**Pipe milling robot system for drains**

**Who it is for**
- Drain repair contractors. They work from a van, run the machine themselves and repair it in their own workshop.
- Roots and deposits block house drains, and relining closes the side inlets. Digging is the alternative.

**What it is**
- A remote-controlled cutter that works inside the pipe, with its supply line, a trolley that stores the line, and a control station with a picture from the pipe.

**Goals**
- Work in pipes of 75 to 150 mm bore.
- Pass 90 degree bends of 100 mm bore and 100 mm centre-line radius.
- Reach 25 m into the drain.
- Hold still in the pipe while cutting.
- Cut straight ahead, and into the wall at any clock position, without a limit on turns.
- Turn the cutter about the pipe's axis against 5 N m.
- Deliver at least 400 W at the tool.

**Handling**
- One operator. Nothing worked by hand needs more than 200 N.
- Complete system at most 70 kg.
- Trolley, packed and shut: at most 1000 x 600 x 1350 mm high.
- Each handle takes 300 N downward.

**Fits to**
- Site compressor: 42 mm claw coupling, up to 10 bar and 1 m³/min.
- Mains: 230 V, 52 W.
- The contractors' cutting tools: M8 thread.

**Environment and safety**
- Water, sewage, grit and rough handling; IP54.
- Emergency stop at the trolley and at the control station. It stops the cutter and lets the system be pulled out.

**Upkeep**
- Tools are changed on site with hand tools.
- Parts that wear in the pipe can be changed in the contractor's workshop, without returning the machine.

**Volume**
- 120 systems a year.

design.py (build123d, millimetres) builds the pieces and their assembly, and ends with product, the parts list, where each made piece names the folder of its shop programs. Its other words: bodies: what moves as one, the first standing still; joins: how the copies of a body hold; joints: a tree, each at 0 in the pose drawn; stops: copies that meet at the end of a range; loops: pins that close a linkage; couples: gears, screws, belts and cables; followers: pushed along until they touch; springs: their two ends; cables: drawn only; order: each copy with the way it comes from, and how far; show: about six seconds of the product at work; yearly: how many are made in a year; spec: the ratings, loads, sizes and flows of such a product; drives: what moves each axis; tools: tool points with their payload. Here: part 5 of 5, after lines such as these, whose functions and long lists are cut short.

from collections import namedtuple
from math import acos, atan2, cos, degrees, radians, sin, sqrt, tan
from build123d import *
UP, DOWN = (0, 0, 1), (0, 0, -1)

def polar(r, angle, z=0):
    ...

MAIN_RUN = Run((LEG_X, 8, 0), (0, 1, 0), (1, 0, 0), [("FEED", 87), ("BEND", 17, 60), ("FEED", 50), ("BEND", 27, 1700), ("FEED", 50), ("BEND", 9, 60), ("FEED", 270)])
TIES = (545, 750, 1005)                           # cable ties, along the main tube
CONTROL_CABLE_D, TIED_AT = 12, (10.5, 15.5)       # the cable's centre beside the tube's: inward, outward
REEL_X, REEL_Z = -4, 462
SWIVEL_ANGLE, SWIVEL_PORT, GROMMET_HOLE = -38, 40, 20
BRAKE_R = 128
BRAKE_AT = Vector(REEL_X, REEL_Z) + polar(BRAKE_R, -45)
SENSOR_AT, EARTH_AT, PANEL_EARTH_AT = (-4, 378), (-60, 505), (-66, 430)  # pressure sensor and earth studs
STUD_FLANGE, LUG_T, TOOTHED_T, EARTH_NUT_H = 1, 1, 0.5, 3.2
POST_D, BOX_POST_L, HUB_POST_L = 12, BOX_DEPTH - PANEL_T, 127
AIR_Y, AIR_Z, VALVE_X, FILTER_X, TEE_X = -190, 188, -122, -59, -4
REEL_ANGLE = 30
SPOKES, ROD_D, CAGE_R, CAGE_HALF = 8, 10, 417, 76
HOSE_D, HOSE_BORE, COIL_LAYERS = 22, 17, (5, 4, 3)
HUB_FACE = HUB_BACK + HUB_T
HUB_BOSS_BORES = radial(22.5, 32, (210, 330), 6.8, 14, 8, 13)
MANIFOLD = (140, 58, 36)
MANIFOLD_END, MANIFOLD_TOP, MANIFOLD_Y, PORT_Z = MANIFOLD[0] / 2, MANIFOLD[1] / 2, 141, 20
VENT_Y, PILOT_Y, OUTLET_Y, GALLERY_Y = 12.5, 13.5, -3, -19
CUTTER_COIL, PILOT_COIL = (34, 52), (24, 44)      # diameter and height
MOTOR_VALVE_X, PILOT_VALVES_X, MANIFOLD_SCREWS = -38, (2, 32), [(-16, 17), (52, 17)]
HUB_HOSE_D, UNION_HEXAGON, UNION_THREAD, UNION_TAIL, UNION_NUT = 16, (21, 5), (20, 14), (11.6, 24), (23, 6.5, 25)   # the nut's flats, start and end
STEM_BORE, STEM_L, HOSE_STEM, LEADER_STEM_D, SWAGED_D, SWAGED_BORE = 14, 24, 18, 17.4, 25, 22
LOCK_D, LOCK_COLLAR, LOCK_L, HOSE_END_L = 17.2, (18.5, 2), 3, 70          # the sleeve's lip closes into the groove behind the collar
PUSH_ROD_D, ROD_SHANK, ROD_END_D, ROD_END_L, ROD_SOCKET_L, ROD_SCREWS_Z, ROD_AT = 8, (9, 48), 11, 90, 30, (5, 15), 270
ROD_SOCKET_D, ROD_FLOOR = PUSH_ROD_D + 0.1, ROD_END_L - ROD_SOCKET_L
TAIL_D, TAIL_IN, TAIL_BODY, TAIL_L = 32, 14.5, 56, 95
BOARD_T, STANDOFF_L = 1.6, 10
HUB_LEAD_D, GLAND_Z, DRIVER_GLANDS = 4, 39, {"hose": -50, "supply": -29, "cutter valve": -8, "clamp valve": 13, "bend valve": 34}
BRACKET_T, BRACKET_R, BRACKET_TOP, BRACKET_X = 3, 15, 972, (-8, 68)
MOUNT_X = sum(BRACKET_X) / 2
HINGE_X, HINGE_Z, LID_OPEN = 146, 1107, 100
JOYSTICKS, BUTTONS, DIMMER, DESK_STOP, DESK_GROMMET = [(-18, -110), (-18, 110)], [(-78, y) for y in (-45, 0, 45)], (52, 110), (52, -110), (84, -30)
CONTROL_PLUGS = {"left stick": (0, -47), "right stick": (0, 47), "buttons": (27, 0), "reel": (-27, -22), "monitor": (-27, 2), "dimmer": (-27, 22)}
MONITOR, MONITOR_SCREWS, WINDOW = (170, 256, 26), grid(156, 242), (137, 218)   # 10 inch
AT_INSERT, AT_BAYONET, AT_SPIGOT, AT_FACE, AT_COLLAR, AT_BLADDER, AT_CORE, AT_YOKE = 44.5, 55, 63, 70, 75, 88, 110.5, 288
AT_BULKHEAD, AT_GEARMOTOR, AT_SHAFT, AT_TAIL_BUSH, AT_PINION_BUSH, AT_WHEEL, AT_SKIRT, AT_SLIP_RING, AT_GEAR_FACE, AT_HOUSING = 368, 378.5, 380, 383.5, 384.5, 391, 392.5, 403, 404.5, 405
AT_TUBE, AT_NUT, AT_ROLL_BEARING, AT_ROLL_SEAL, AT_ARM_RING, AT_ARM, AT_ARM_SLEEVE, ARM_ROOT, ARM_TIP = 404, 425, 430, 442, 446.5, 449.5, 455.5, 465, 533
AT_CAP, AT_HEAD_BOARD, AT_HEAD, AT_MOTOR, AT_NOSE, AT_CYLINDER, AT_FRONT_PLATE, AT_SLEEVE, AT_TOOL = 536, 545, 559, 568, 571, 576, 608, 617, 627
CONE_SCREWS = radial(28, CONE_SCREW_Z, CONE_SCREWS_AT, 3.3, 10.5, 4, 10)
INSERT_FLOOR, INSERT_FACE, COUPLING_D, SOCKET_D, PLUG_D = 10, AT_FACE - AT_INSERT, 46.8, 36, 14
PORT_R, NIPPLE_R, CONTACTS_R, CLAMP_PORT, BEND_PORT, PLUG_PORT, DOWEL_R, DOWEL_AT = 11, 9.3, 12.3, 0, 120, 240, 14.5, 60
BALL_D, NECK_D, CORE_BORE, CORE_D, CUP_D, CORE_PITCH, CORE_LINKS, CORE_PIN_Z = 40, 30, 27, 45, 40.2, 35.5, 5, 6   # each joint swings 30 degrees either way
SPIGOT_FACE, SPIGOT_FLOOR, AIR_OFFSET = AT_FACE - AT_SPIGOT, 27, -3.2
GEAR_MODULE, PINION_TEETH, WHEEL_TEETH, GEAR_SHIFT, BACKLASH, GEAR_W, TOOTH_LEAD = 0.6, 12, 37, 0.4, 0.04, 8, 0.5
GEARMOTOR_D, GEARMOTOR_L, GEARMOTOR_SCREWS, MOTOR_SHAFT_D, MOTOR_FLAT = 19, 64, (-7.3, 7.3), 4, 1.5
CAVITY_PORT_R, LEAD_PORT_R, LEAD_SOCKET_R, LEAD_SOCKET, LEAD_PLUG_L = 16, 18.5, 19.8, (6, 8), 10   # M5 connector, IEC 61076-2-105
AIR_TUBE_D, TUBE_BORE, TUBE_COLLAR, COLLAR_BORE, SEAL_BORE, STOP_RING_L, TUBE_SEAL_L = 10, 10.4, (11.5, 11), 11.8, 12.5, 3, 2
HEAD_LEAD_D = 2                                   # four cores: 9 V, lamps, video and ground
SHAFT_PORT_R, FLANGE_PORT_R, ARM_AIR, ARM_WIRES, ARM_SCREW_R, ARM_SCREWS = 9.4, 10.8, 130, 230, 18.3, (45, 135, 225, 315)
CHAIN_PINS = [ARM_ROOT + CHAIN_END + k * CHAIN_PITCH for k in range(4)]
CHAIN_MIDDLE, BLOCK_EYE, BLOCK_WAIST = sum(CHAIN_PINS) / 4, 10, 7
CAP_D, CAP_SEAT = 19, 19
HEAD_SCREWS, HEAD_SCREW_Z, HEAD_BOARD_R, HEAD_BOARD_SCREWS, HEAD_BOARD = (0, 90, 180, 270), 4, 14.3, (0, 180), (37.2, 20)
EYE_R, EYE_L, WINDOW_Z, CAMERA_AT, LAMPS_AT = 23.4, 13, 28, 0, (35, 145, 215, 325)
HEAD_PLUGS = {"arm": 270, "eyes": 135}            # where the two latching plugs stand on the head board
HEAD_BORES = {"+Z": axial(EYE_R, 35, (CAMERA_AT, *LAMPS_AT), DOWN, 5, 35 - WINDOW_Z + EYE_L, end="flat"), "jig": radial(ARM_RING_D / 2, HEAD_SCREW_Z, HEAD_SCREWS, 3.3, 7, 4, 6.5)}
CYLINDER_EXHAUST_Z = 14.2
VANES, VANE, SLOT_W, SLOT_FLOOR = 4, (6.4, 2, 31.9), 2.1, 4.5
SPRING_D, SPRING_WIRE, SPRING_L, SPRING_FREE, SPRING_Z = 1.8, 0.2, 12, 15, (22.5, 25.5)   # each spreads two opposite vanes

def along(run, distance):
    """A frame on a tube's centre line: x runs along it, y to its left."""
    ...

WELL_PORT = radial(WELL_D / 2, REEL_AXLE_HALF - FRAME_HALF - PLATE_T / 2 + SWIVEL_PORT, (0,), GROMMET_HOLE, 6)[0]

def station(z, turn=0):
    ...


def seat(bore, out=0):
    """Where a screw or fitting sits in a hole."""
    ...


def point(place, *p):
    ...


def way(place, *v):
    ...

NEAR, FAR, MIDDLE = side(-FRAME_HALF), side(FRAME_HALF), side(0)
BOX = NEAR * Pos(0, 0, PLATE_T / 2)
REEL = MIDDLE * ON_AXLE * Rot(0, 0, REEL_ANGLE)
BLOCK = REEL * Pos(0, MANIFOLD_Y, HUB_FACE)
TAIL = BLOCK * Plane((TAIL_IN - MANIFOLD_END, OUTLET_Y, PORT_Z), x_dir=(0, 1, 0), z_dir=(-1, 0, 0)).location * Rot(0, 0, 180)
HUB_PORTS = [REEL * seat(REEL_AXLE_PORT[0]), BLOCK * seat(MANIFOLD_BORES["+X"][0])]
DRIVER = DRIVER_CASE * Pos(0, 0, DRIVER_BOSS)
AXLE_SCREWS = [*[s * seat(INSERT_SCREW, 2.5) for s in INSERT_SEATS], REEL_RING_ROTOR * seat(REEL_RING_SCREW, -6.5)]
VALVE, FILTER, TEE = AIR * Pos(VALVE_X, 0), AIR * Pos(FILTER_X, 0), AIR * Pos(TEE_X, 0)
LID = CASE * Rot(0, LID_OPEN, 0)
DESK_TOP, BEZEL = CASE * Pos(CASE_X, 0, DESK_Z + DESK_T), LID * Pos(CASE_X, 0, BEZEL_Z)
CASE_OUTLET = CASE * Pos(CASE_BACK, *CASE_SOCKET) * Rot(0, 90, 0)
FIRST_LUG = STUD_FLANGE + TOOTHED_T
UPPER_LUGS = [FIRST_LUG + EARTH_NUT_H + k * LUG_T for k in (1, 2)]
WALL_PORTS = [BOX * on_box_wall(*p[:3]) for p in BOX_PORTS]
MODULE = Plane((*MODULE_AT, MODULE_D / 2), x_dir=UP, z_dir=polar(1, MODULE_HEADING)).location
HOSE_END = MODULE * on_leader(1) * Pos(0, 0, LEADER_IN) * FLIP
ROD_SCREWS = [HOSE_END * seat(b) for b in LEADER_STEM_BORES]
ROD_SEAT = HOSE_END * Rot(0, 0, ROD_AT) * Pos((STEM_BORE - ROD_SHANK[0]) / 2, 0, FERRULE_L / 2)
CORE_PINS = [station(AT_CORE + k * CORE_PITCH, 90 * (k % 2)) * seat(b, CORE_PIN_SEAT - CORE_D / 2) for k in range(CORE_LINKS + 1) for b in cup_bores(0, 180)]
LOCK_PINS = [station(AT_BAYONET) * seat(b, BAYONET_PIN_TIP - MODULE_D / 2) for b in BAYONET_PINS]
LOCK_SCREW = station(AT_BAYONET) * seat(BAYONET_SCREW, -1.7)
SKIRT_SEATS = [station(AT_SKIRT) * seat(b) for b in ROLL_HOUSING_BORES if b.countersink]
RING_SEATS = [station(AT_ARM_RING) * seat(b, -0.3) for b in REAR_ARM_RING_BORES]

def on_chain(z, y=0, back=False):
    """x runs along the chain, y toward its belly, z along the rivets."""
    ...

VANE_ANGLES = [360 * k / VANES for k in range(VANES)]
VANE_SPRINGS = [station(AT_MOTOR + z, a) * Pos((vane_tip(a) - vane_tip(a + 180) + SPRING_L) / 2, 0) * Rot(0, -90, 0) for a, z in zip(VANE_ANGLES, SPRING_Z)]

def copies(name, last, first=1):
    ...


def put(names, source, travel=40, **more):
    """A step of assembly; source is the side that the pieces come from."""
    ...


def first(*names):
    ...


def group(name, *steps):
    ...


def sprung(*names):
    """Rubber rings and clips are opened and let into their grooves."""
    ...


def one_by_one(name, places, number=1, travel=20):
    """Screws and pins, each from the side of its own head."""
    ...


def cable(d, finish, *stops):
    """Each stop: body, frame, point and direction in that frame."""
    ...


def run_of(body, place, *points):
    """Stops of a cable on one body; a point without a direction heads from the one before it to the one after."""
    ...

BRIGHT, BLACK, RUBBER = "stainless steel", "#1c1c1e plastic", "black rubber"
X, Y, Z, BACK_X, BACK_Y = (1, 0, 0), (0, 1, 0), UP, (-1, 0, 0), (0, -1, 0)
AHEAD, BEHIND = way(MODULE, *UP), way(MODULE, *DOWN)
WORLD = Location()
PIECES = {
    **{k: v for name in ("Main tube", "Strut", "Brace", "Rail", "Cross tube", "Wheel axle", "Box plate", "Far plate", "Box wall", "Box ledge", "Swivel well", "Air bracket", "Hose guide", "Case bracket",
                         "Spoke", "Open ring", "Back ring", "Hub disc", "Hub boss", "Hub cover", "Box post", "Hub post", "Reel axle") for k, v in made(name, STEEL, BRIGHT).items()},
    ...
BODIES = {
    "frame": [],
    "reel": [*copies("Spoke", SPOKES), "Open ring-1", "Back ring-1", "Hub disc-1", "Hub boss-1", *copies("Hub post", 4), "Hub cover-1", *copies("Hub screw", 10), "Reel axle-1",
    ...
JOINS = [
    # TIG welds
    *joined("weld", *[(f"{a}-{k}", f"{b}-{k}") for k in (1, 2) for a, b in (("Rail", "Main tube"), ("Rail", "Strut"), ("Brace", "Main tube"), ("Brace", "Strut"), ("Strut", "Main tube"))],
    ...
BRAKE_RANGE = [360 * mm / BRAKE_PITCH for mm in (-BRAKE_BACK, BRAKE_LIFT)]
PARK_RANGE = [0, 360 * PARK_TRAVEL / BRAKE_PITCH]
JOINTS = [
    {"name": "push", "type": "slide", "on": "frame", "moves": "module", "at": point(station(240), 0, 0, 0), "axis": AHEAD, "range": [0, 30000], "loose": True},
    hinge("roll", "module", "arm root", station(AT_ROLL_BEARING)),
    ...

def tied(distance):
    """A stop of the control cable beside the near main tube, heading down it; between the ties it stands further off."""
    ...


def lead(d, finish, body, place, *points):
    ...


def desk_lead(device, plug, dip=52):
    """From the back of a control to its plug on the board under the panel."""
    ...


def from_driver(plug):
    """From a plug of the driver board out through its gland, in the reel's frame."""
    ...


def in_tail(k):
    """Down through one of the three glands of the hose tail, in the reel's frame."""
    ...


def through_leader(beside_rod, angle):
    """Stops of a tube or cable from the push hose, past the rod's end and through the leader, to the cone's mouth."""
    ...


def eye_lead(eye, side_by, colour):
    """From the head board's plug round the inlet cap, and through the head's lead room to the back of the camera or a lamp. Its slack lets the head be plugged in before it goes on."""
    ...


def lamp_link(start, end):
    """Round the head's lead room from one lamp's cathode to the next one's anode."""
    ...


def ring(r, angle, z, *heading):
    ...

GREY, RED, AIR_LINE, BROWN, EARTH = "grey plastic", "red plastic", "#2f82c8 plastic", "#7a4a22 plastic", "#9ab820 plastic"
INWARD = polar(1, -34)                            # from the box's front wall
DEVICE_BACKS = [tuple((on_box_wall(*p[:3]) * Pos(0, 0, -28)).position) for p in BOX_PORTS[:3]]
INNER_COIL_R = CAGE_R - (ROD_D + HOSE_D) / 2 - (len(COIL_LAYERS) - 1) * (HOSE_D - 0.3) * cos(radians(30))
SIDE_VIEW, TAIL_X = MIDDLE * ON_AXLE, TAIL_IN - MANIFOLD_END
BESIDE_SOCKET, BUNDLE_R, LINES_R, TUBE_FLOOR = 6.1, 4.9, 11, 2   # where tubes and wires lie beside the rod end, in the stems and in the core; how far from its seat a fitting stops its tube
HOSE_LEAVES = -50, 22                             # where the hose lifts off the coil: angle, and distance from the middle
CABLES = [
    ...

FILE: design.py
    lead(HOSE_D, RUBBER, "reel", REEL, (TAIL_X - TAIL_L + STEM_L - HOSE_END_L, MANIFOLD_Y + OUTLET_Y, HUB_FACE + PORT_Z, BACK_X), ring(293, 160, -44), ring(316, 180, -40),
         ring(330, 205, -30), ring(INNER_COIL_R - HOSE_D, 230, -12, polar(1, 322)), ring(INNER_COIL_R - HOSE_D, 255, 8, polar(1, 345)), ring(INNER_COIL_R - HOSE_D, HOSE_LEAVES[0] - REEL_ANGLE, HOSE_LEAVES[1], polar(1, 9, 0.1))),
    lead(PUSH_ROD_D, "#d8d2bc plastic", "module", ROD_SEAT, (0, 0, ROD_FLOOR, UP), (0, 0, ROD_END_L + 1, UP)),   # the push rod's front end
    # Control cable
    cable(CONTROL_CABLE_D, RUBBER, *run_of("frame", CASE_OUTLET, (0, 0, 137, UP)),
          *run_of("frame", WORLD, (350, -64, 1048, X), (425, -80, 1052), (468, -135, 1060, BACK_Y), (425, -186, 1050), (360, -188, 1026), (293, -184, 992, (-0.85, 0.05, -0.5))),
          *map(tied, sorted((*TIES, 1110, 900, 820, 650), reverse=True)),
          *run_of("frame", BOX, (-154, 440, 16, (-0.1, -1, 0)), (-117, 380, 17, (0.94, -0.34, 0)), (4, 326, 19), (66, 248, 19), (148, 197, 19, X), (193, 242, 19, Y), (193, 280, 19, Y),
                  (186, 335, 25), (166, 392, 37), (136, 456, 42), (98, 516, 44), (48, 560, 23, (-0.6, 0.45, -0.66)))),
    # Air: filter, swivel, hollow axle, manifold, hose
    lead(16, RUBBER, "frame", BOX, (44, AIR_Z, 38.5, X), (102, AIR_Z, 40, X), (175, 262, 40, Y), (175, 274, 40, Y),
         *[(*(polar(r, SWIVEL_ANGLE, WELL_PORT.at.Z) + (REEL_X, REEL_Z)), -polar(1, SWIVEL_ANGLE)) for r in (180, 24)]),
    lead(6, RUBBER, "frame", Pos(TEE_X, 0, 0), (0, AIR_Y, AIR_Z + 40, UP), (0, -166, 268), (0, -118, 302), (0, -97, 352, UP), (0, -124.8, SENSOR_AT[1], BACK_Y)),
    cable(HUB_HOSE_D, AIR_LINE, *run_of("reel", HUB_PORTS[0], (0, 0, UNION_TAIL[1], UP)), *run_of("reel", REEL, (92, 0, -4, X), (157, 62, -26, Y)), *run_of("reel", HUB_PORTS[1], (0, 0, UNION_TAIL[1], DOWN))),
    *[lead(4, AIR_LINE, "reel", REEL, (x, MANIFOLD_Y + PILOT_Y, HUB_FACE + MANIFOLD[2] + 6, UP), (-38 + 8 * k, MANIFOLD_Y + 4, 8 + 10 * k, (-1, -0.2, 0)), *in_tail(k)) for k, x in enumerate(PILOT_VALVES_X)],
    # Side box
    lead(5, BROWN, "frame", BOX, (*DEVICE_BACKS[2], INWARD), (-66, 478, 40, polar(1, 70)), (-46, 507, 40, polar(1, 45)), (-22, 526, 40, polar(1, 66)), (*DEVICE_BACKS[1], -INWARD)),
    lead(5, BROWN, "frame", BOX, (DEVICE_BACKS[1][0] + 3, DEVICE_BACKS[1][1] + 5, 36, INWARD), (10, 540, 40, X), (52, 532, 34), (77, 507, 18, polar(1, -60))),
    lead(2.5, EARTH, "frame", BOX, (DEVICE_BACKS[2][0], DEVICE_BACKS[2][1], 30, INWARD), (-76, 470, 14), (EARTH_AT[0], EARTH_AT[1] - 4, FIRST_LUG + LUG_T / 2, Y)),
    lead(2.5, EARTH, "frame", BOX, (EARTH_AT[0] + 3.5, EARTH_AT[1] + 2, UPPER_LUGS[0] + LUG_T / 2, polar(1, 30)), (-10, 524, 7, X), (40, 520, 7), (62, 498.3, 10, polar(1, -60))),
    lead(2.5, EARTH, "frame", BOX, (EARTH_AT[0] - 2, EARTH_AT[1] - 3.5, UPPER_LUGS[1] + LUG_T / 2, polar(1, 240)), (-64, 462, 12), (-62, 425, 14), (-62, 398, 36, UP),
         (PANEL_EARTH_AT[0], PANEL_EARTH_AT[1] - 4, BOX_POST_L - FIRST_LUG - LUG_T / 2, Y)),
    lead(5, GREY, "frame", BOX, (104, 522.5, 14, polar(1, 120)), (86, 549, 13), (60, 556, 12, BACK_X)),
    lead(4, GREY, "frame", BOX, (*DEVICE_BACKS[0], INWARD), (10, 584, 42), (22, 562, 23, DOWN)),
    lead(4, GREY, "frame", BOX, (*SENSOR_AT, 6, UP), (-22, 398, 24), (-56, 432, 24), (-63, 470, 24), (-48, 512, 22), (-34, 540, 16), (-10, 550, 12, X)),
    cable(6, GREY, *run_of("frame", SIDE_VIEW, ring(39, -45, 110, polar(1, -45)), ring(100, -45, 110, polar(1, -45)), ring(BRAKE_R, -45, 140, UP)),
          *run_of("frame", BOX, (BRAKE_AT.X, BRAKE_AT.Y, 22, UP), (64, 366, 44, polar(1, 190)), (42, 394, 28, (0.1, 1, -0.4)), (53, 438, 21), (53, 468, 19), (44, 493, 18), (26, 518, 15), (20, 536, 12, Y))),
    # Hub
    lead(HUB_LEAD_D, GREY, "reel", REEL, *from_driver("supply"), (-29, -42, -8, UP), (-10, -26, 30), (0, -19, 54, UP), (0, -19, 72, UP)),
    *[lead(HUB_LEAD_D, GREY, "reel", REEL, *from_driver(plug), (lane, -30, rise), (lane, 14, rise + 26), (lane, 90, 30, Y), (x, MANIFOLD_Y + MANIFOLD_TOP + height / 2 - 22, 28, Y),
           (x, MANIFOLD_Y + MANIFOLD_TOP + height / 2, HUB_FACE + PORT_Z + coil / 2 + 9, DOWN))
      for plug, lane, rise, x, (coil, height) in (("cutter valve", -24, -14, MOTOR_VALVE_X, CUTTER_COIL), ("clamp valve", 20, 6, PILOT_VALVES_X[0], PILOT_COIL), ("bend valve", 34, 6, PILOT_VALVES_X[1], PILOT_COIL))],
    lead(HUB_LEAD_D, GREY, "reel", REEL, *from_driver("hose"), (-80, -10, -14), (-106, 110, 8, Y), *in_tail(2)),
    # Case
    desk_lead(JOYSTICKS[0], "left stick"), desk_lead(JOYSTICKS[1], "right stick"), *[desk_lead(b, "buttons") for b in BUTTONS], desk_lead(DIMMER, "dimmer", 60),
    lead(5, GREY, "frame", DESK_TOP, (99, -57, -45, BACK_X), (55, -42, -47), (27, CONTROL_PLUGS["reel"][1], -STANDOFF_L - BOARD_T, UP)),
    lead(3, GREY, "frame", DESK_TOP, (99, -65, -45, BACK_X), (68, -88, -50), (*DESK_STOP, -28, UP)),
    cable(5, RUBBER, *run_of("frame", DESK_TOP, (27, CONTROL_PLUGS["monitor"][1], -STANDOFF_L - BOARD_T, DOWN), (55, -14, -42), (*DESK_GROMMET, -8, UP), (*DESK_GROMMET, 6, UP), (DESK_GROMMET[0] + 36, DESK_GROMMET[1], 62, (1, 0, 0.2))),
          *run_of("lid", BEZEL, (DESK_GROMMET[0] + 16, DESK_GROMMET[1], -8, UP), (DESK_GROMMET[0] + 16, DESK_GROMMET[1], 4, UP), (MONITOR[0] / 2, DESK_GROMMET[1], 20, BACK_X))),
    lead(1.5, "steel", "frame", WORLD, (MOUNT_X + 82, 0, BRACKET_TOP + 13, X), (160, -60, 984), (190, -138, 936, (0.2, -0.7, -0.7))),   # keeps the plunger
    # Module: leader, core, roll shaft, arm and head. The wires are potted where they pass the arm's flanges.
    *[cable(4, AIR_LINE, *through_leader(beside_rod, a), *run_of("module", MODULE, ring(NIPPLE_R, a, AT_INSERT + INSERT_FLOOR - 6, UP))) for beside_rod, a in ((-35, CLAMP_PORT), (215, BEND_PORT))],
    cable(4, GREY, *through_leader(270, PLUG_PORT), *run_of("module", MODULE, ring(CONTACTS_R, PLUG_PORT, AT_INSERT + INSERT_FLOOR, UP))),
    # The tubes of the core are pushed into the rear fittings first, and into the front ones through the front spigot's window
    lead(10, AIR_LINE, "module", MODULE, *[ring(AIR_OFFSET, BEND_PORT, AT_SPIGOT + SPIGOT_FLOOR + z, UP) for z in (TUBE_FLOOR, 20)], (0, 0, AT_CORE + 50, UP), (0, 0, AT_YOKE - 40, UP),
         (AIR_OFFSET, 0, AT_YOKE + 20, UP), (AIR_OFFSET, 0, AT_BULKHEAD - TUBE_FLOOR, UP)),
    lead(4, AIR_LINE, "module", MODULE, *[ring(NIPPLE_R, BEND_PORT, AT_SPIGOT + SPIGOT_FLOOR + z, UP) for z in (TUBE_FLOOR, 20)], ring(LINES_R, BEND_PORT, AT_YOKE + 20, UP),
         *[ring(CAVITY_PORT_R, BEND_PORT, AT_BULKHEAD - z, UP) for z in (16, TUBE_FLOOR)]),
    *[lead(1.4, colour, "module", MODULE, *[ring(CONTACTS_R - 0.3, PLUG_PORT + a, AT_SPIGOT + SPIGOT_FLOOR + z, UP) for z in (0, 20)], ring(LINES_R, 285 + a, AT_CORE + 80),
           ring(LINES_R, 345 + 3 * a, AT_YOKE, UP), ring(LINES_R, 345 + 3 * a, AT_GEARMOTOR - GEARMOTOR_L, UP)) for a, colour in ((1, RED), (9, BLACK))],
    lead(HEAD_LEAD_D, GREY, "module", MODULE, ring(CONTACTS_R - 0.3, PLUG_PORT - 9, AT_SPIGOT + SPIGOT_FLOOR, UP), ring(LINES_R, PLUG_PORT, AT_YOKE + 20, UP), ring(LEAD_PORT_R, PLUG_PORT, AT_BULKHEAD - 10, UP),
         ring(LEAD_PORT_R, PLUG_PORT, AT_GEAR_FACE - LEAD_SOCKET[1], UP)),
    # The slip ring's lead lies three quarters of a turn round it, away from the gears: long enough to plug it in with the joint open
    lead(HEAD_LEAD_D, GREY, "module", MODULE, ring(LEAD_SOCKET_R, PLUG_PORT, AT_GEAR_FACE + LEAD_PLUG_L, UP),
         *[ring(LEAD_SOCKET_R, a, z, polar(1, a + 90)) for a, z in ((265, 422), (310, 421), (355, 419), (40, 417), (85, 415), (125, 413))], ring(16.5, 155, 412, polar(1, 285))),
    # The arm's lead lies in a wave that passes outside the guide shoe's leg: that slack is what the bend takes up. Its sheath ends above the head board, where the cores turn over into the plug
    cable(HEAD_LEAD_D, GREY, *run_of("arm root", MODULE, ring(SHAFT_PORT_R, ARM_WIRES, AT_NUT - 3, UP), ring(SHAFT_PORT_R, ARM_WIRES, AT_ARM - 2, UP), ring(FLANGE_PORT_R, ARM_WIRES, ARM_ROOT - 8, UP),
                           ring(FLANGE_PORT_R, ARM_WIRES, ARM_ROOT, UP)),
          *run_of("first block", MODULE, ring(19, 186, ARM_ROOT + 16, UP)), *run_of("middle link", MODULE, ring(19, 252, CHAIN_MIDDLE, UP)), *run_of("second block", MODULE, ring(19, 186, ARM_TIP - 16, UP)),
          *run_of("head", MODULE, *[ring(HEAD_BOARD_R, ARM_WIRES, z, UP) for z in (ARM_TIP, AT_HEAD_BOARD + 4)], ring(HEAD_BOARD_R + 1, ARM_WIRES - 4, AT_HEAD_BOARD + 10, UP),
                  ring(HEAD_BOARD_R + 1, ARM_WIRES + 18, AT_HEAD_BOARD + 15.5, polar(1, ARM_WIRES + 108)), *[ring(HEAD_BOARD_R, HEAD_PLUGS["arm"], AT_HEAD_BOARD + z, DOWN) for z in (9, BOARD_T)])),
    # The motor's air tube, polyurethane 10 x 7 of 98 Shore A, is fast in the inlet cap and runs under the guide shoe's roller. It doesn't stretch: it slides in the roll shaft, and 27 mm stay behind the seal at full bend.
    cable(AIR_TUBE_D, AIR_LINE, *run_of("arm root", MODULE, (0, 0, AT_TUBE + 1, UP), (0, 0, ARM_ROOT - 3, UP)), *run_of("middle link", MODULE, (0, 0, CHAIN_MIDDLE, UP)),
          *run_of("head", MODULE, (0, 0, ARM_TIP + 3, UP), (0, 0, AT_CAP + CAP_SEAT - TUBE_FLOOR, UP))),
    # The camera has 5 V, video and ground. The lamps are two strings of two, each string on a resistor of its own
    *[eye_lead(CAMERA_AT, s, colour) for s, colour in ((-2, RED), (0, "yellow plastic"), (2, BLACK))],
    *[wire for a, b in (LAMPS_AT[:2], LAMPS_AT[2:]) for wire in (eye_lead(a, -1, RED), lamp_link(a, b), eye_lead(b, 1, BLACK))],
]

ORDER = [
    group("far frame", first("Main tube-2"), put("Rail-2", X), put("Brace-2", X), put("Strut-2", X), put("Far plate", Y), put(copies("Brake boss", 2), BACK_Y)),
    first("Main tube-1"), put("Rail-1", X), put("Brace-1", X), put("Strut-1", X), put("Box plate", BACK_Y), put("Air bracket", BACK_Y), put("Box wall", BACK_Y), put("Box ledge", BACK_Y),
    put("Swivel well", BACK_Y, 70), put("Earth stud", BACK_Y), put("Hose guide", Y),
    put(copies("Cross tube", 2), Y), put("@far frame", Y), put("Wheel axle", X),
    group("bracket", first("Case bracket"), put("Case bail", DOWN)), put("@bracket", Z),
    put(copies("Foot", 2), DOWN), put(copies("Grip", 2), way(NEAR * along(MAIN_RUN, 1200).location, *X), 170),
    put(copies("Box post", 3), BACK_Y, 80), put(copies("Post screw", 3), Y), put("Box post-4", Y), put("Post screw-4", BACK_Y),
    put(["Power supply", "Safety relay"], BACK_Y, 80), put(copies("Unit screw", 4), Y), put("Pressure sensor", Y), put("Sensor nut", BACK_Y),
    *[put(name, BACK_Y) for name in ("Toothed washer-1", "Earth lug-1", "First earth nut", "Earth lug-3", "Earth lug-4", "Earth nut-1")],
    put(["Stop button-1", "Stop collar-1"], way(WALL_PORTS[0], *Z), 32), put(["Mains switch", "Mains inlet"], way(WALL_PORTS[0], *Z), 32), put(copies("Control nut", 3), way(WALL_PORTS[0], *DOWN), 30),
    sprung("Hose grommet", "Well grommet"), put("Cable gland", DOWN, 12), put("Cable gland nut", Z, 12), put("Plate gland", BACK_Y), put("Plate gland nut", Y),
    *[step for k, out, into in ((1, BACK_Y, Y), (2, Y, BACK_Y)) for step in (put([f"Bearing housing-{k}", f"Bearing insert-{k}"], into), put(copies("Bearing screw", 2 * k, 2 * k - 1), out),
                                                                            *(put(copies(name, 2 * k, 2 * k - 1), into) for name in ("Bearing washer", "Bearing nut")))],
    group("hose tail", first("Hose tail"), put("Swage sleeve-2", way(TAIL, *Z)), put("Hose end-2", way(TAIL, *Z))),
    group("valve block", first("Manifold"), put(["Cutter valve", "Clamp valve", "Bend valve"], way(BLOCK, *Y), 55), put("Hub fitting-2", way(BLOCK, *X)), put("@hose tail", way(BLOCK, *BACK_X)),
          put([*copies("Nipple", 2), *copies("Tail gland", 3), "Silencer"], BACK_Y)),
    group("driver", first("Driver box"), put("Driver board", BACK_Y, 60), put(copies("Board screw", 4), BACK_Y, 60), put(copies("Driver gland", 5), way(DRIVER, *Y)), put(copies("Driver gland nut", 5), way(DRIVER, *BACK_Y), 10),
          put("Driver lid", BACK_Y), put(copies("Driver lid screw", 4), BACK_Y)),
    group("reel", first("Hub disc"), put("Hub boss", BACK_Y), put("Spoke-1", way(REEL, *X), 80), put("Open ring", way(REEL, *BACK_X), 700),
          *[put(f"Spoke-{k + 1}", way(REEL * Rot(0, 0, 360 * k / SPOKES), *X), 80) for k in range(1, SPOKES)], put("Back ring", Y), put("@driver", BACK_Y), put(copies("Driver box screw", 2), Y),
          put("@valve block", BACK_Y, 60), put(copies("Hub post", 4), BACK_Y), put([*copies("Hub screw", 4), "Hub screw-9", "Hub screw-10"], Y), put("Hub cover", BACK_Y), put(copies("Hub screw", 8, 5), BACK_Y)),
    put("@reel", (-0.95, 0, 0.32), 900), put(["Reel ring stator", "Reel ring rotor"], Z, 60), put("Reel axle", Y, 320), *one_by_one("Hub set screw", [REEL * seat(b) for b in HUB_BOSS_BORES]), put("Axle plug", Y), put("Hub fitting-1", way(REEL, *X)),
    put(copies("Union nut", 2), way(REEL, *X), 25),
    *one_by_one("Axle set screw", AXLE_SCREWS), {**first("Brake pad"), "path": [[24, 0, -18], [0, 30, 0], [400, 0, 0]]},
    group("brake screw", first("Brake screw"), put("Brake nut", BACK_Y, 90)), put("@brake screw", Y, 110),
    {**first("Brake nut-2"), "path": [[0, -5, 0], [30, 0, 0], [0, 20, 0], [500, 0, 0]]}, put("Brake screw-2", Y, 110),
    put(["Swivel rotor", "Swivel body"], BACK_Y, 70), put("Box gasket", BACK_Y),
    group("side panel", first("Side panel"), *[put(name, Y) for name in ("Panel earth stud", "Toothed washer-2", "Earth lug-2", "Earth nut-2", "Well gasket")]), put("@side panel", BACK_Y), put(copies("Panel washer", 3), BACK_Y), put(copies("Post screw", 7, 5), BACK_Y),
    group("air group", first("Ball valve", "Valve lever"), put("Claw coupling", BACK_X), put(["Filter head", "Filter bowl"], X), put("Tee", X), put("Hose union", X), put("Push-in fitting", Z)),
    put(copies("Valve screw", 2), Y), put(copies("Valve spacer", 2), BACK_Y), put("@air group", BACK_Y),
    {**first("Hose coil"), "in_place": "wound"},
    put(["Tyre-1", "Rim-1"], BACK_Y, 90), put("Wheel washer-1", BACK_Y), put("Wheel screw-1", BACK_Y), put(["Tyre-2", "Rim-2"], Y, 90), put("Wheel washer-2", Y), put("Wheel screw-2", Y),
    group("panel", first("Control panel"), put(copies("Standoff", 4), Z), put("Control board", DOWN), put(copies("Board screw", 8, 5), DOWN), put(["Stop button-2", "Stop collar-2"], Z),
          put([*copies("Joystick", 2), *copies("Push button", 3), "Dimmer"], Z), put(copies("Control nut", 10, 4), DOWN), sprung("Panel grommet-1", "Desk gasket-1")),
    group("screen", first("Monitor bezel"), put("Monitor", way(LID, *Z)), put(copies("Board screw", 12, 9), way(LID, *DOWN)), sprung("Panel grommet-2", "Desk gasket-2")),
    group("case", first("Case tray"), put(["Case base", "Case lid"], Z), put(copies("Case screw", 4), Z), put(copies("Case nut", 4), DOWN), put("Swivel pivot", DOWN), put(copies("Pivot screw", 3), Z), put("Case socket", X),
          put("Control nut-11", BACK_X, 30), put("@screen", way(LID, *DOWN), 60), put(copies("Panel screw", 8, 5), way(LID, *DOWN)), put("@panel", Z, 60), put(copies("Panel screw", 4), Z)),
    put("Swivel socket", Z), put(copies("Socket screw", 3), DOWN), put("@case", Z), put("Index plunger", X), put("Case plug", X), {**first(*copies("Cable tie", 3)), "in_place": "tied"},

    group("motor", first("Rotor"), *one_by_one("Vane spring", VANE_SPRINGS), put("Rotor spacer", AHEAD), put("Front plate", AHEAD), put(["Front inner ring", "Front outer ring"], AHEAD),
          *[put(f"Vane-{k}", way(station(0, a), *X)) for k, a in enumerate(VANE_ANGLES, 1)], put("Motor cylinder", BEHIND, 50), put("Motor pin", BEHIND), put("Rear plate", BEHIND),
          put(["Rear inner ring", "Rear outer ring"], BEHIND), sprung("Plate seal", "Exhaust band")),
    group("nose", first("Nose"), sprung("Nose seal"), put("Spindle seal", AHEAD), put("@motor", BEHIND, 80), put("Spindle sleeve", AHEAD)),
    group("head", first("Head"), put(["Camera", *copies("Lamp", 4)], AHEAD), sprung("Head seal")),
    group("tool", first("Tool body"), put("Grit", AHEAD)),
    group("chain", first("Chain end plate-1"), put("Rivet-1", way(MODULE, *Y)), put("Chain block-1", way(MODULE, *Y)), put("Rivet-2", way(MODULE, *Y)), put("Chain side plate-1", way(MODULE, *BACK_Y)),
          put("Rivet-3", way(MODULE, *Y)), put("Chain block-2", way(MODULE, *Y)), put("Rivet-4", way(MODULE, *Y)), put("Chain end plate-3", way(MODULE, *BACK_Y)),
          *[put(plate, way(MODULE, *Y)) for plate in ("Chain end plate-2", "Chain side plate-2", "Chain end plate-4")]),
    group("cap", first("Inlet cap"), put("Air fitting-3", BEHIND), put("Inlet seal", AHEAD)),
    group("roll housing", first("Roll housing"), put("Stay pin", BEHIND), sprung("Shaft O-ring", "Housing seal"), put("Roll seal", AHEAD)),
    group("shaft", first("Roll shaft"), put("Tube collar", AHEAD, 60), put("Stop ring", AHEAD), put("Tube seal", AHEAD)),      # the collar is on the air tube, and both rings are threaded over the tube
    group("arm", first("Rear flange"), put("@chain", AHEAD), put("Front flange", AHEAD),
          put([*copies("End shoe", 2), "Guide shoe"], Z), put("Guide roller", DOWN), put("Guide pin", way(MODULE, *Y), 30),
          {**first("Flange potting", "Potting"), "in_place": "poured"}, put("Flange seal", BEHIND), put("@shaft", BEHIND), put(copies("Flange screw", 4), BEHIND),
          put("@roll housing", BEHIND, 90), put(["Roll inner ring", "Roll outer ring"], BEHIND, 70), sprung("Bearing clip"), put("Ring nut", BEHIND, 60),
          put(["Slip ring rotor", "Slip ring stator"], BEHIND, 50), put("Roll wheel", BEHIND), sprung("Circlip"),
          sprung("Arm sleeve"), put("Rear arm ring", AHEAD, 130), *one_by_one("Ring screw", RING_SEATS), put("Front arm ring", AHEAD),
          put(copies("Board spacer", 2), AHEAD), put("Head board", AHEAD), put(copies("Head board screw", 2), AHEAD), sprung("Cap seal"), put("@head", AHEAD),
          *one_by_one("Head screw", [MODULE * seat(b) for b in HEAD_BORES["jig"]]), put("@cap", AHEAD, 70), put("@nose", AHEAD), put("@tool", AHEAD)),
    group("rear end", first("Rear spigot"), put(["Air fitting-1", "Tube fitting-1"], AHEAD, 60), put("Module contacts", BEHIND), sprung("Plug seal")),
    group("bladder", first("Bladder cords"), {**first("Bladder"), "in_place": "poured"}),
    group("clamp", first("Bladder ring", "Rear bladder ring"), {"put": ["@bladder"], "in_place": "opened"}),      # each bead is folded, passed through its ring's lip and let open

    group("insert", first("Coupling insert"), put(copies("Nipple", 4, 3), BEHIND), put(["Hose contacts", "Coupling dowel"], AHEAD), sprung("Face seal", *copies("Port seal", 2))),
    group("hose joint", first("Leader stem"), put("Rod end-1", way(HOSE_END, *Z), 60), *one_by_one("Rod screw", ROD_SCREWS), put("Hose ferrule", way(HOSE_END, *Z), 140), put("Hose end-1", way(HOSE_END, *Z), 80)),
    group("hose end", first("Coupling cone"), sprung("Insert seal"), put("Swage sleeve-1", BEHIND), put("Leader", BEHIND), put("@hose joint", way(HOSE_END, *Z))),
    group("module", first("Front spigot"), sprung("Gland seal"), put(["Air fitting-2", "Tube fitting-2"], BEHIND, 110), put(["Tail bush", "Pinion nose bush", "Lead socket"], AHEAD),
          put("Roll pinion", BEHIND, 130), put("Pinion bush", BEHIND, 120), put("Pinion seal", BEHIND, 120), put(["Gearmotor", "Gearmotor shaft"], BEHIND, 120), put(copies("Motor screw", 2), AHEAD),
          *[step for k in range(CORE_LINKS, -1, -1) for step in (put(f"Core link-{k}" if k else "@rear end", BEHIND, 60), *one_by_one("Core pin", CORE_PINS[2 * k:2 * k + 2], 2 * k + 1))],
          put("Lead plug", AHEAD), put("@arm", AHEAD, 60), *one_by_one("Housing screw", SKIRT_SEATS),
          put("@clamp", BEHIND, 350), put("@insert", BEHIND), put("Bayonet ring", BEHIND), *one_by_one("Bayonet pin", LOCK_PINS),      # the pins make the ring captive on the insert
          *one_by_one("Bayonet screw", [LOCK_SCREW]), put("@hose end", BEHIND), *one_by_one("Cone screw", [MODULE * seat(b) for b in CONE_SCREWS])),
    put("@module", Z, 100),
]

product = {
    "name": "Pipe milling robot with hose reel and control case",
    "yearly": 120,
    "pieces": PIECES,
    "bodies": BODIES,
    "joins": JOINS,
    "joints": JOINTS,
    "loops": [{"between": ["second block", "head"], "at": point(on_chain(CHAIN_PINS[3]), 0, 0, 0), "axis": way(MODULE, *Y)}],
    "couples": [{"follows": "roll motor", "drive": "roll", "ratio": -WHEEL_TEETH / PINION_TEETH, "between": ["Roll pinion-1", "Roll wheel-1"]}],
    "followers": [{"joint": f"vane {k}", "between": [f"Vane-{k}", "Motor cylinder-1"], "toward": 1} for k in range(1, VANES + 1)],
    "springs": [{"copy": f"Vane spring-{k}", "from": [f"vane {k}", point(place, 0, 0, 0)], "to": [f"vane {k + 2}", point(place, 0, 0, SPRING_L)]} for k, place in enumerate(VANE_SPRINGS, 1)],
    "stops": [{"joint": "lid", "at": at, "between": ["Case lid-1", "Case base-1"]} for at in (-LID_OPEN, 0)]
    + [{"joint": "air valve", "at": at, "between": ["Valve lever-1", "Ball valve-1"]} for at in (0, 90)]
    + [{"joint": "brake", "at": at, "between": ["Brake pad-1", other]} for at, other in zip(BRAKE_RANGE, ("Brake boss-1", "Hub disc-1"))]
    + [{"joint": "reel lock", "at": at, "between": [piece, "Brake boss-2"]} for at, piece in zip(PARK_RANGE, ("Brake nut-2", "Brake screw-2"))]
    + [{"joint": "bend", "at": at, "between": ["Chain side plate-1", "Chain end plate-3"]} for at in (0, 90)],
    # Roll: 1.8 N m x 37 / 12, less losses; 8000 rpm / 1005. Spindle: 6.3 bar, what the hose leaves of the valve's 7, on 3 x 32 mm of vane.
    # Bend: 6 bar on the sleeve's bore, 13.5 mm off the chain, is the peak; at 90 degrees the sleeve's stretch takes 7.1 N m of it, and the rest is rated.
    "drives": [{"joint": "roll", "by": ["Gearmotor-1", "Gearmotor shaft-1"], "rated": 5, "peak": 6.4, "speed": 48},
               {"joint": "bend", "by": ["Arm sleeve-1", "Front flange-1"], "rated": 6, "peak": 13.4, "speed": 45},
               {"joint": "spindle", "by": ["Motor cylinder-1", "Rotor-1"], "rated": 0.24, "peak": 0.45, "speed": 108000}],
    "tools": [{"on": "Tool body-1", "at": point(station(AT_TOOL + 24), 0, 0, 0), "payload_kg": 0.15}],
    "cables": CABLES,
    "order": ORDER,
    "show": [{"move": {"air valve": 90}, "seconds": 0.6}, {"move": {"push": 160, "reel": 24}, "seconds": 1.2}, {"light": True, "seconds": 0.2},
             {"move": {"bend": 70, "spindle": 1080}, "seconds": 1.2}, {"move": {"roll": 65, "spindle": 2160}, "seconds": 1}, {"move": {"roll": -65, "spindle": 3600}, "seconds": 1.5},
             {"move": {"bend": 0, "roll": 0, "spindle": 4680}, "seconds": 1}],
    "spec": {"grams": 62000, "volts": 230, "watts": 52, "ip": 54, "mates": [["Rotor-1", "M8"]],
             "loads": [{"joint": "roll", "newton_metres": 5}, {"in": "Manifold-1", "bar": 10}, {"in": "Reel axle-1", "bar": 10}, {"on": "Grip-1", "newtons": 300, "way": list(DOWN)}],
             "flows": [{"of": "air", "bar": 6, "in": point(station(AT_BULKHEAD + 8), *tuple(polar(CAVITY_PORT_R, BEND_PORT))), "out": point(station(500), -14, 0, 0), "bore": 2},
                       {"of": "air", "bar": 3, "in": point(station(AT_FACE + 5), *polar(PORT_R, CLAMP_PORT)), "out": point(station(AT_YOKE + 50), -23.5, 0, 0), "bore": 1},
                       {"of": "air", "bar": 10, "in": point(VALVE, -50, 0, 0), "out": point(TEE, 55, 0, 0), "open": {"air valve": 90}, "shut": {"air valve": 0}, "bore": 10},
                       {"of": "air", "bar": 6.3, "in": point(station(AT_CAP + 5), 0, 0, 0), "out": point(station(AT_CYLINDER + CYLINDER_EXHAUST_Z), *polar(14.3, 235)), "bore": 3}]},
}
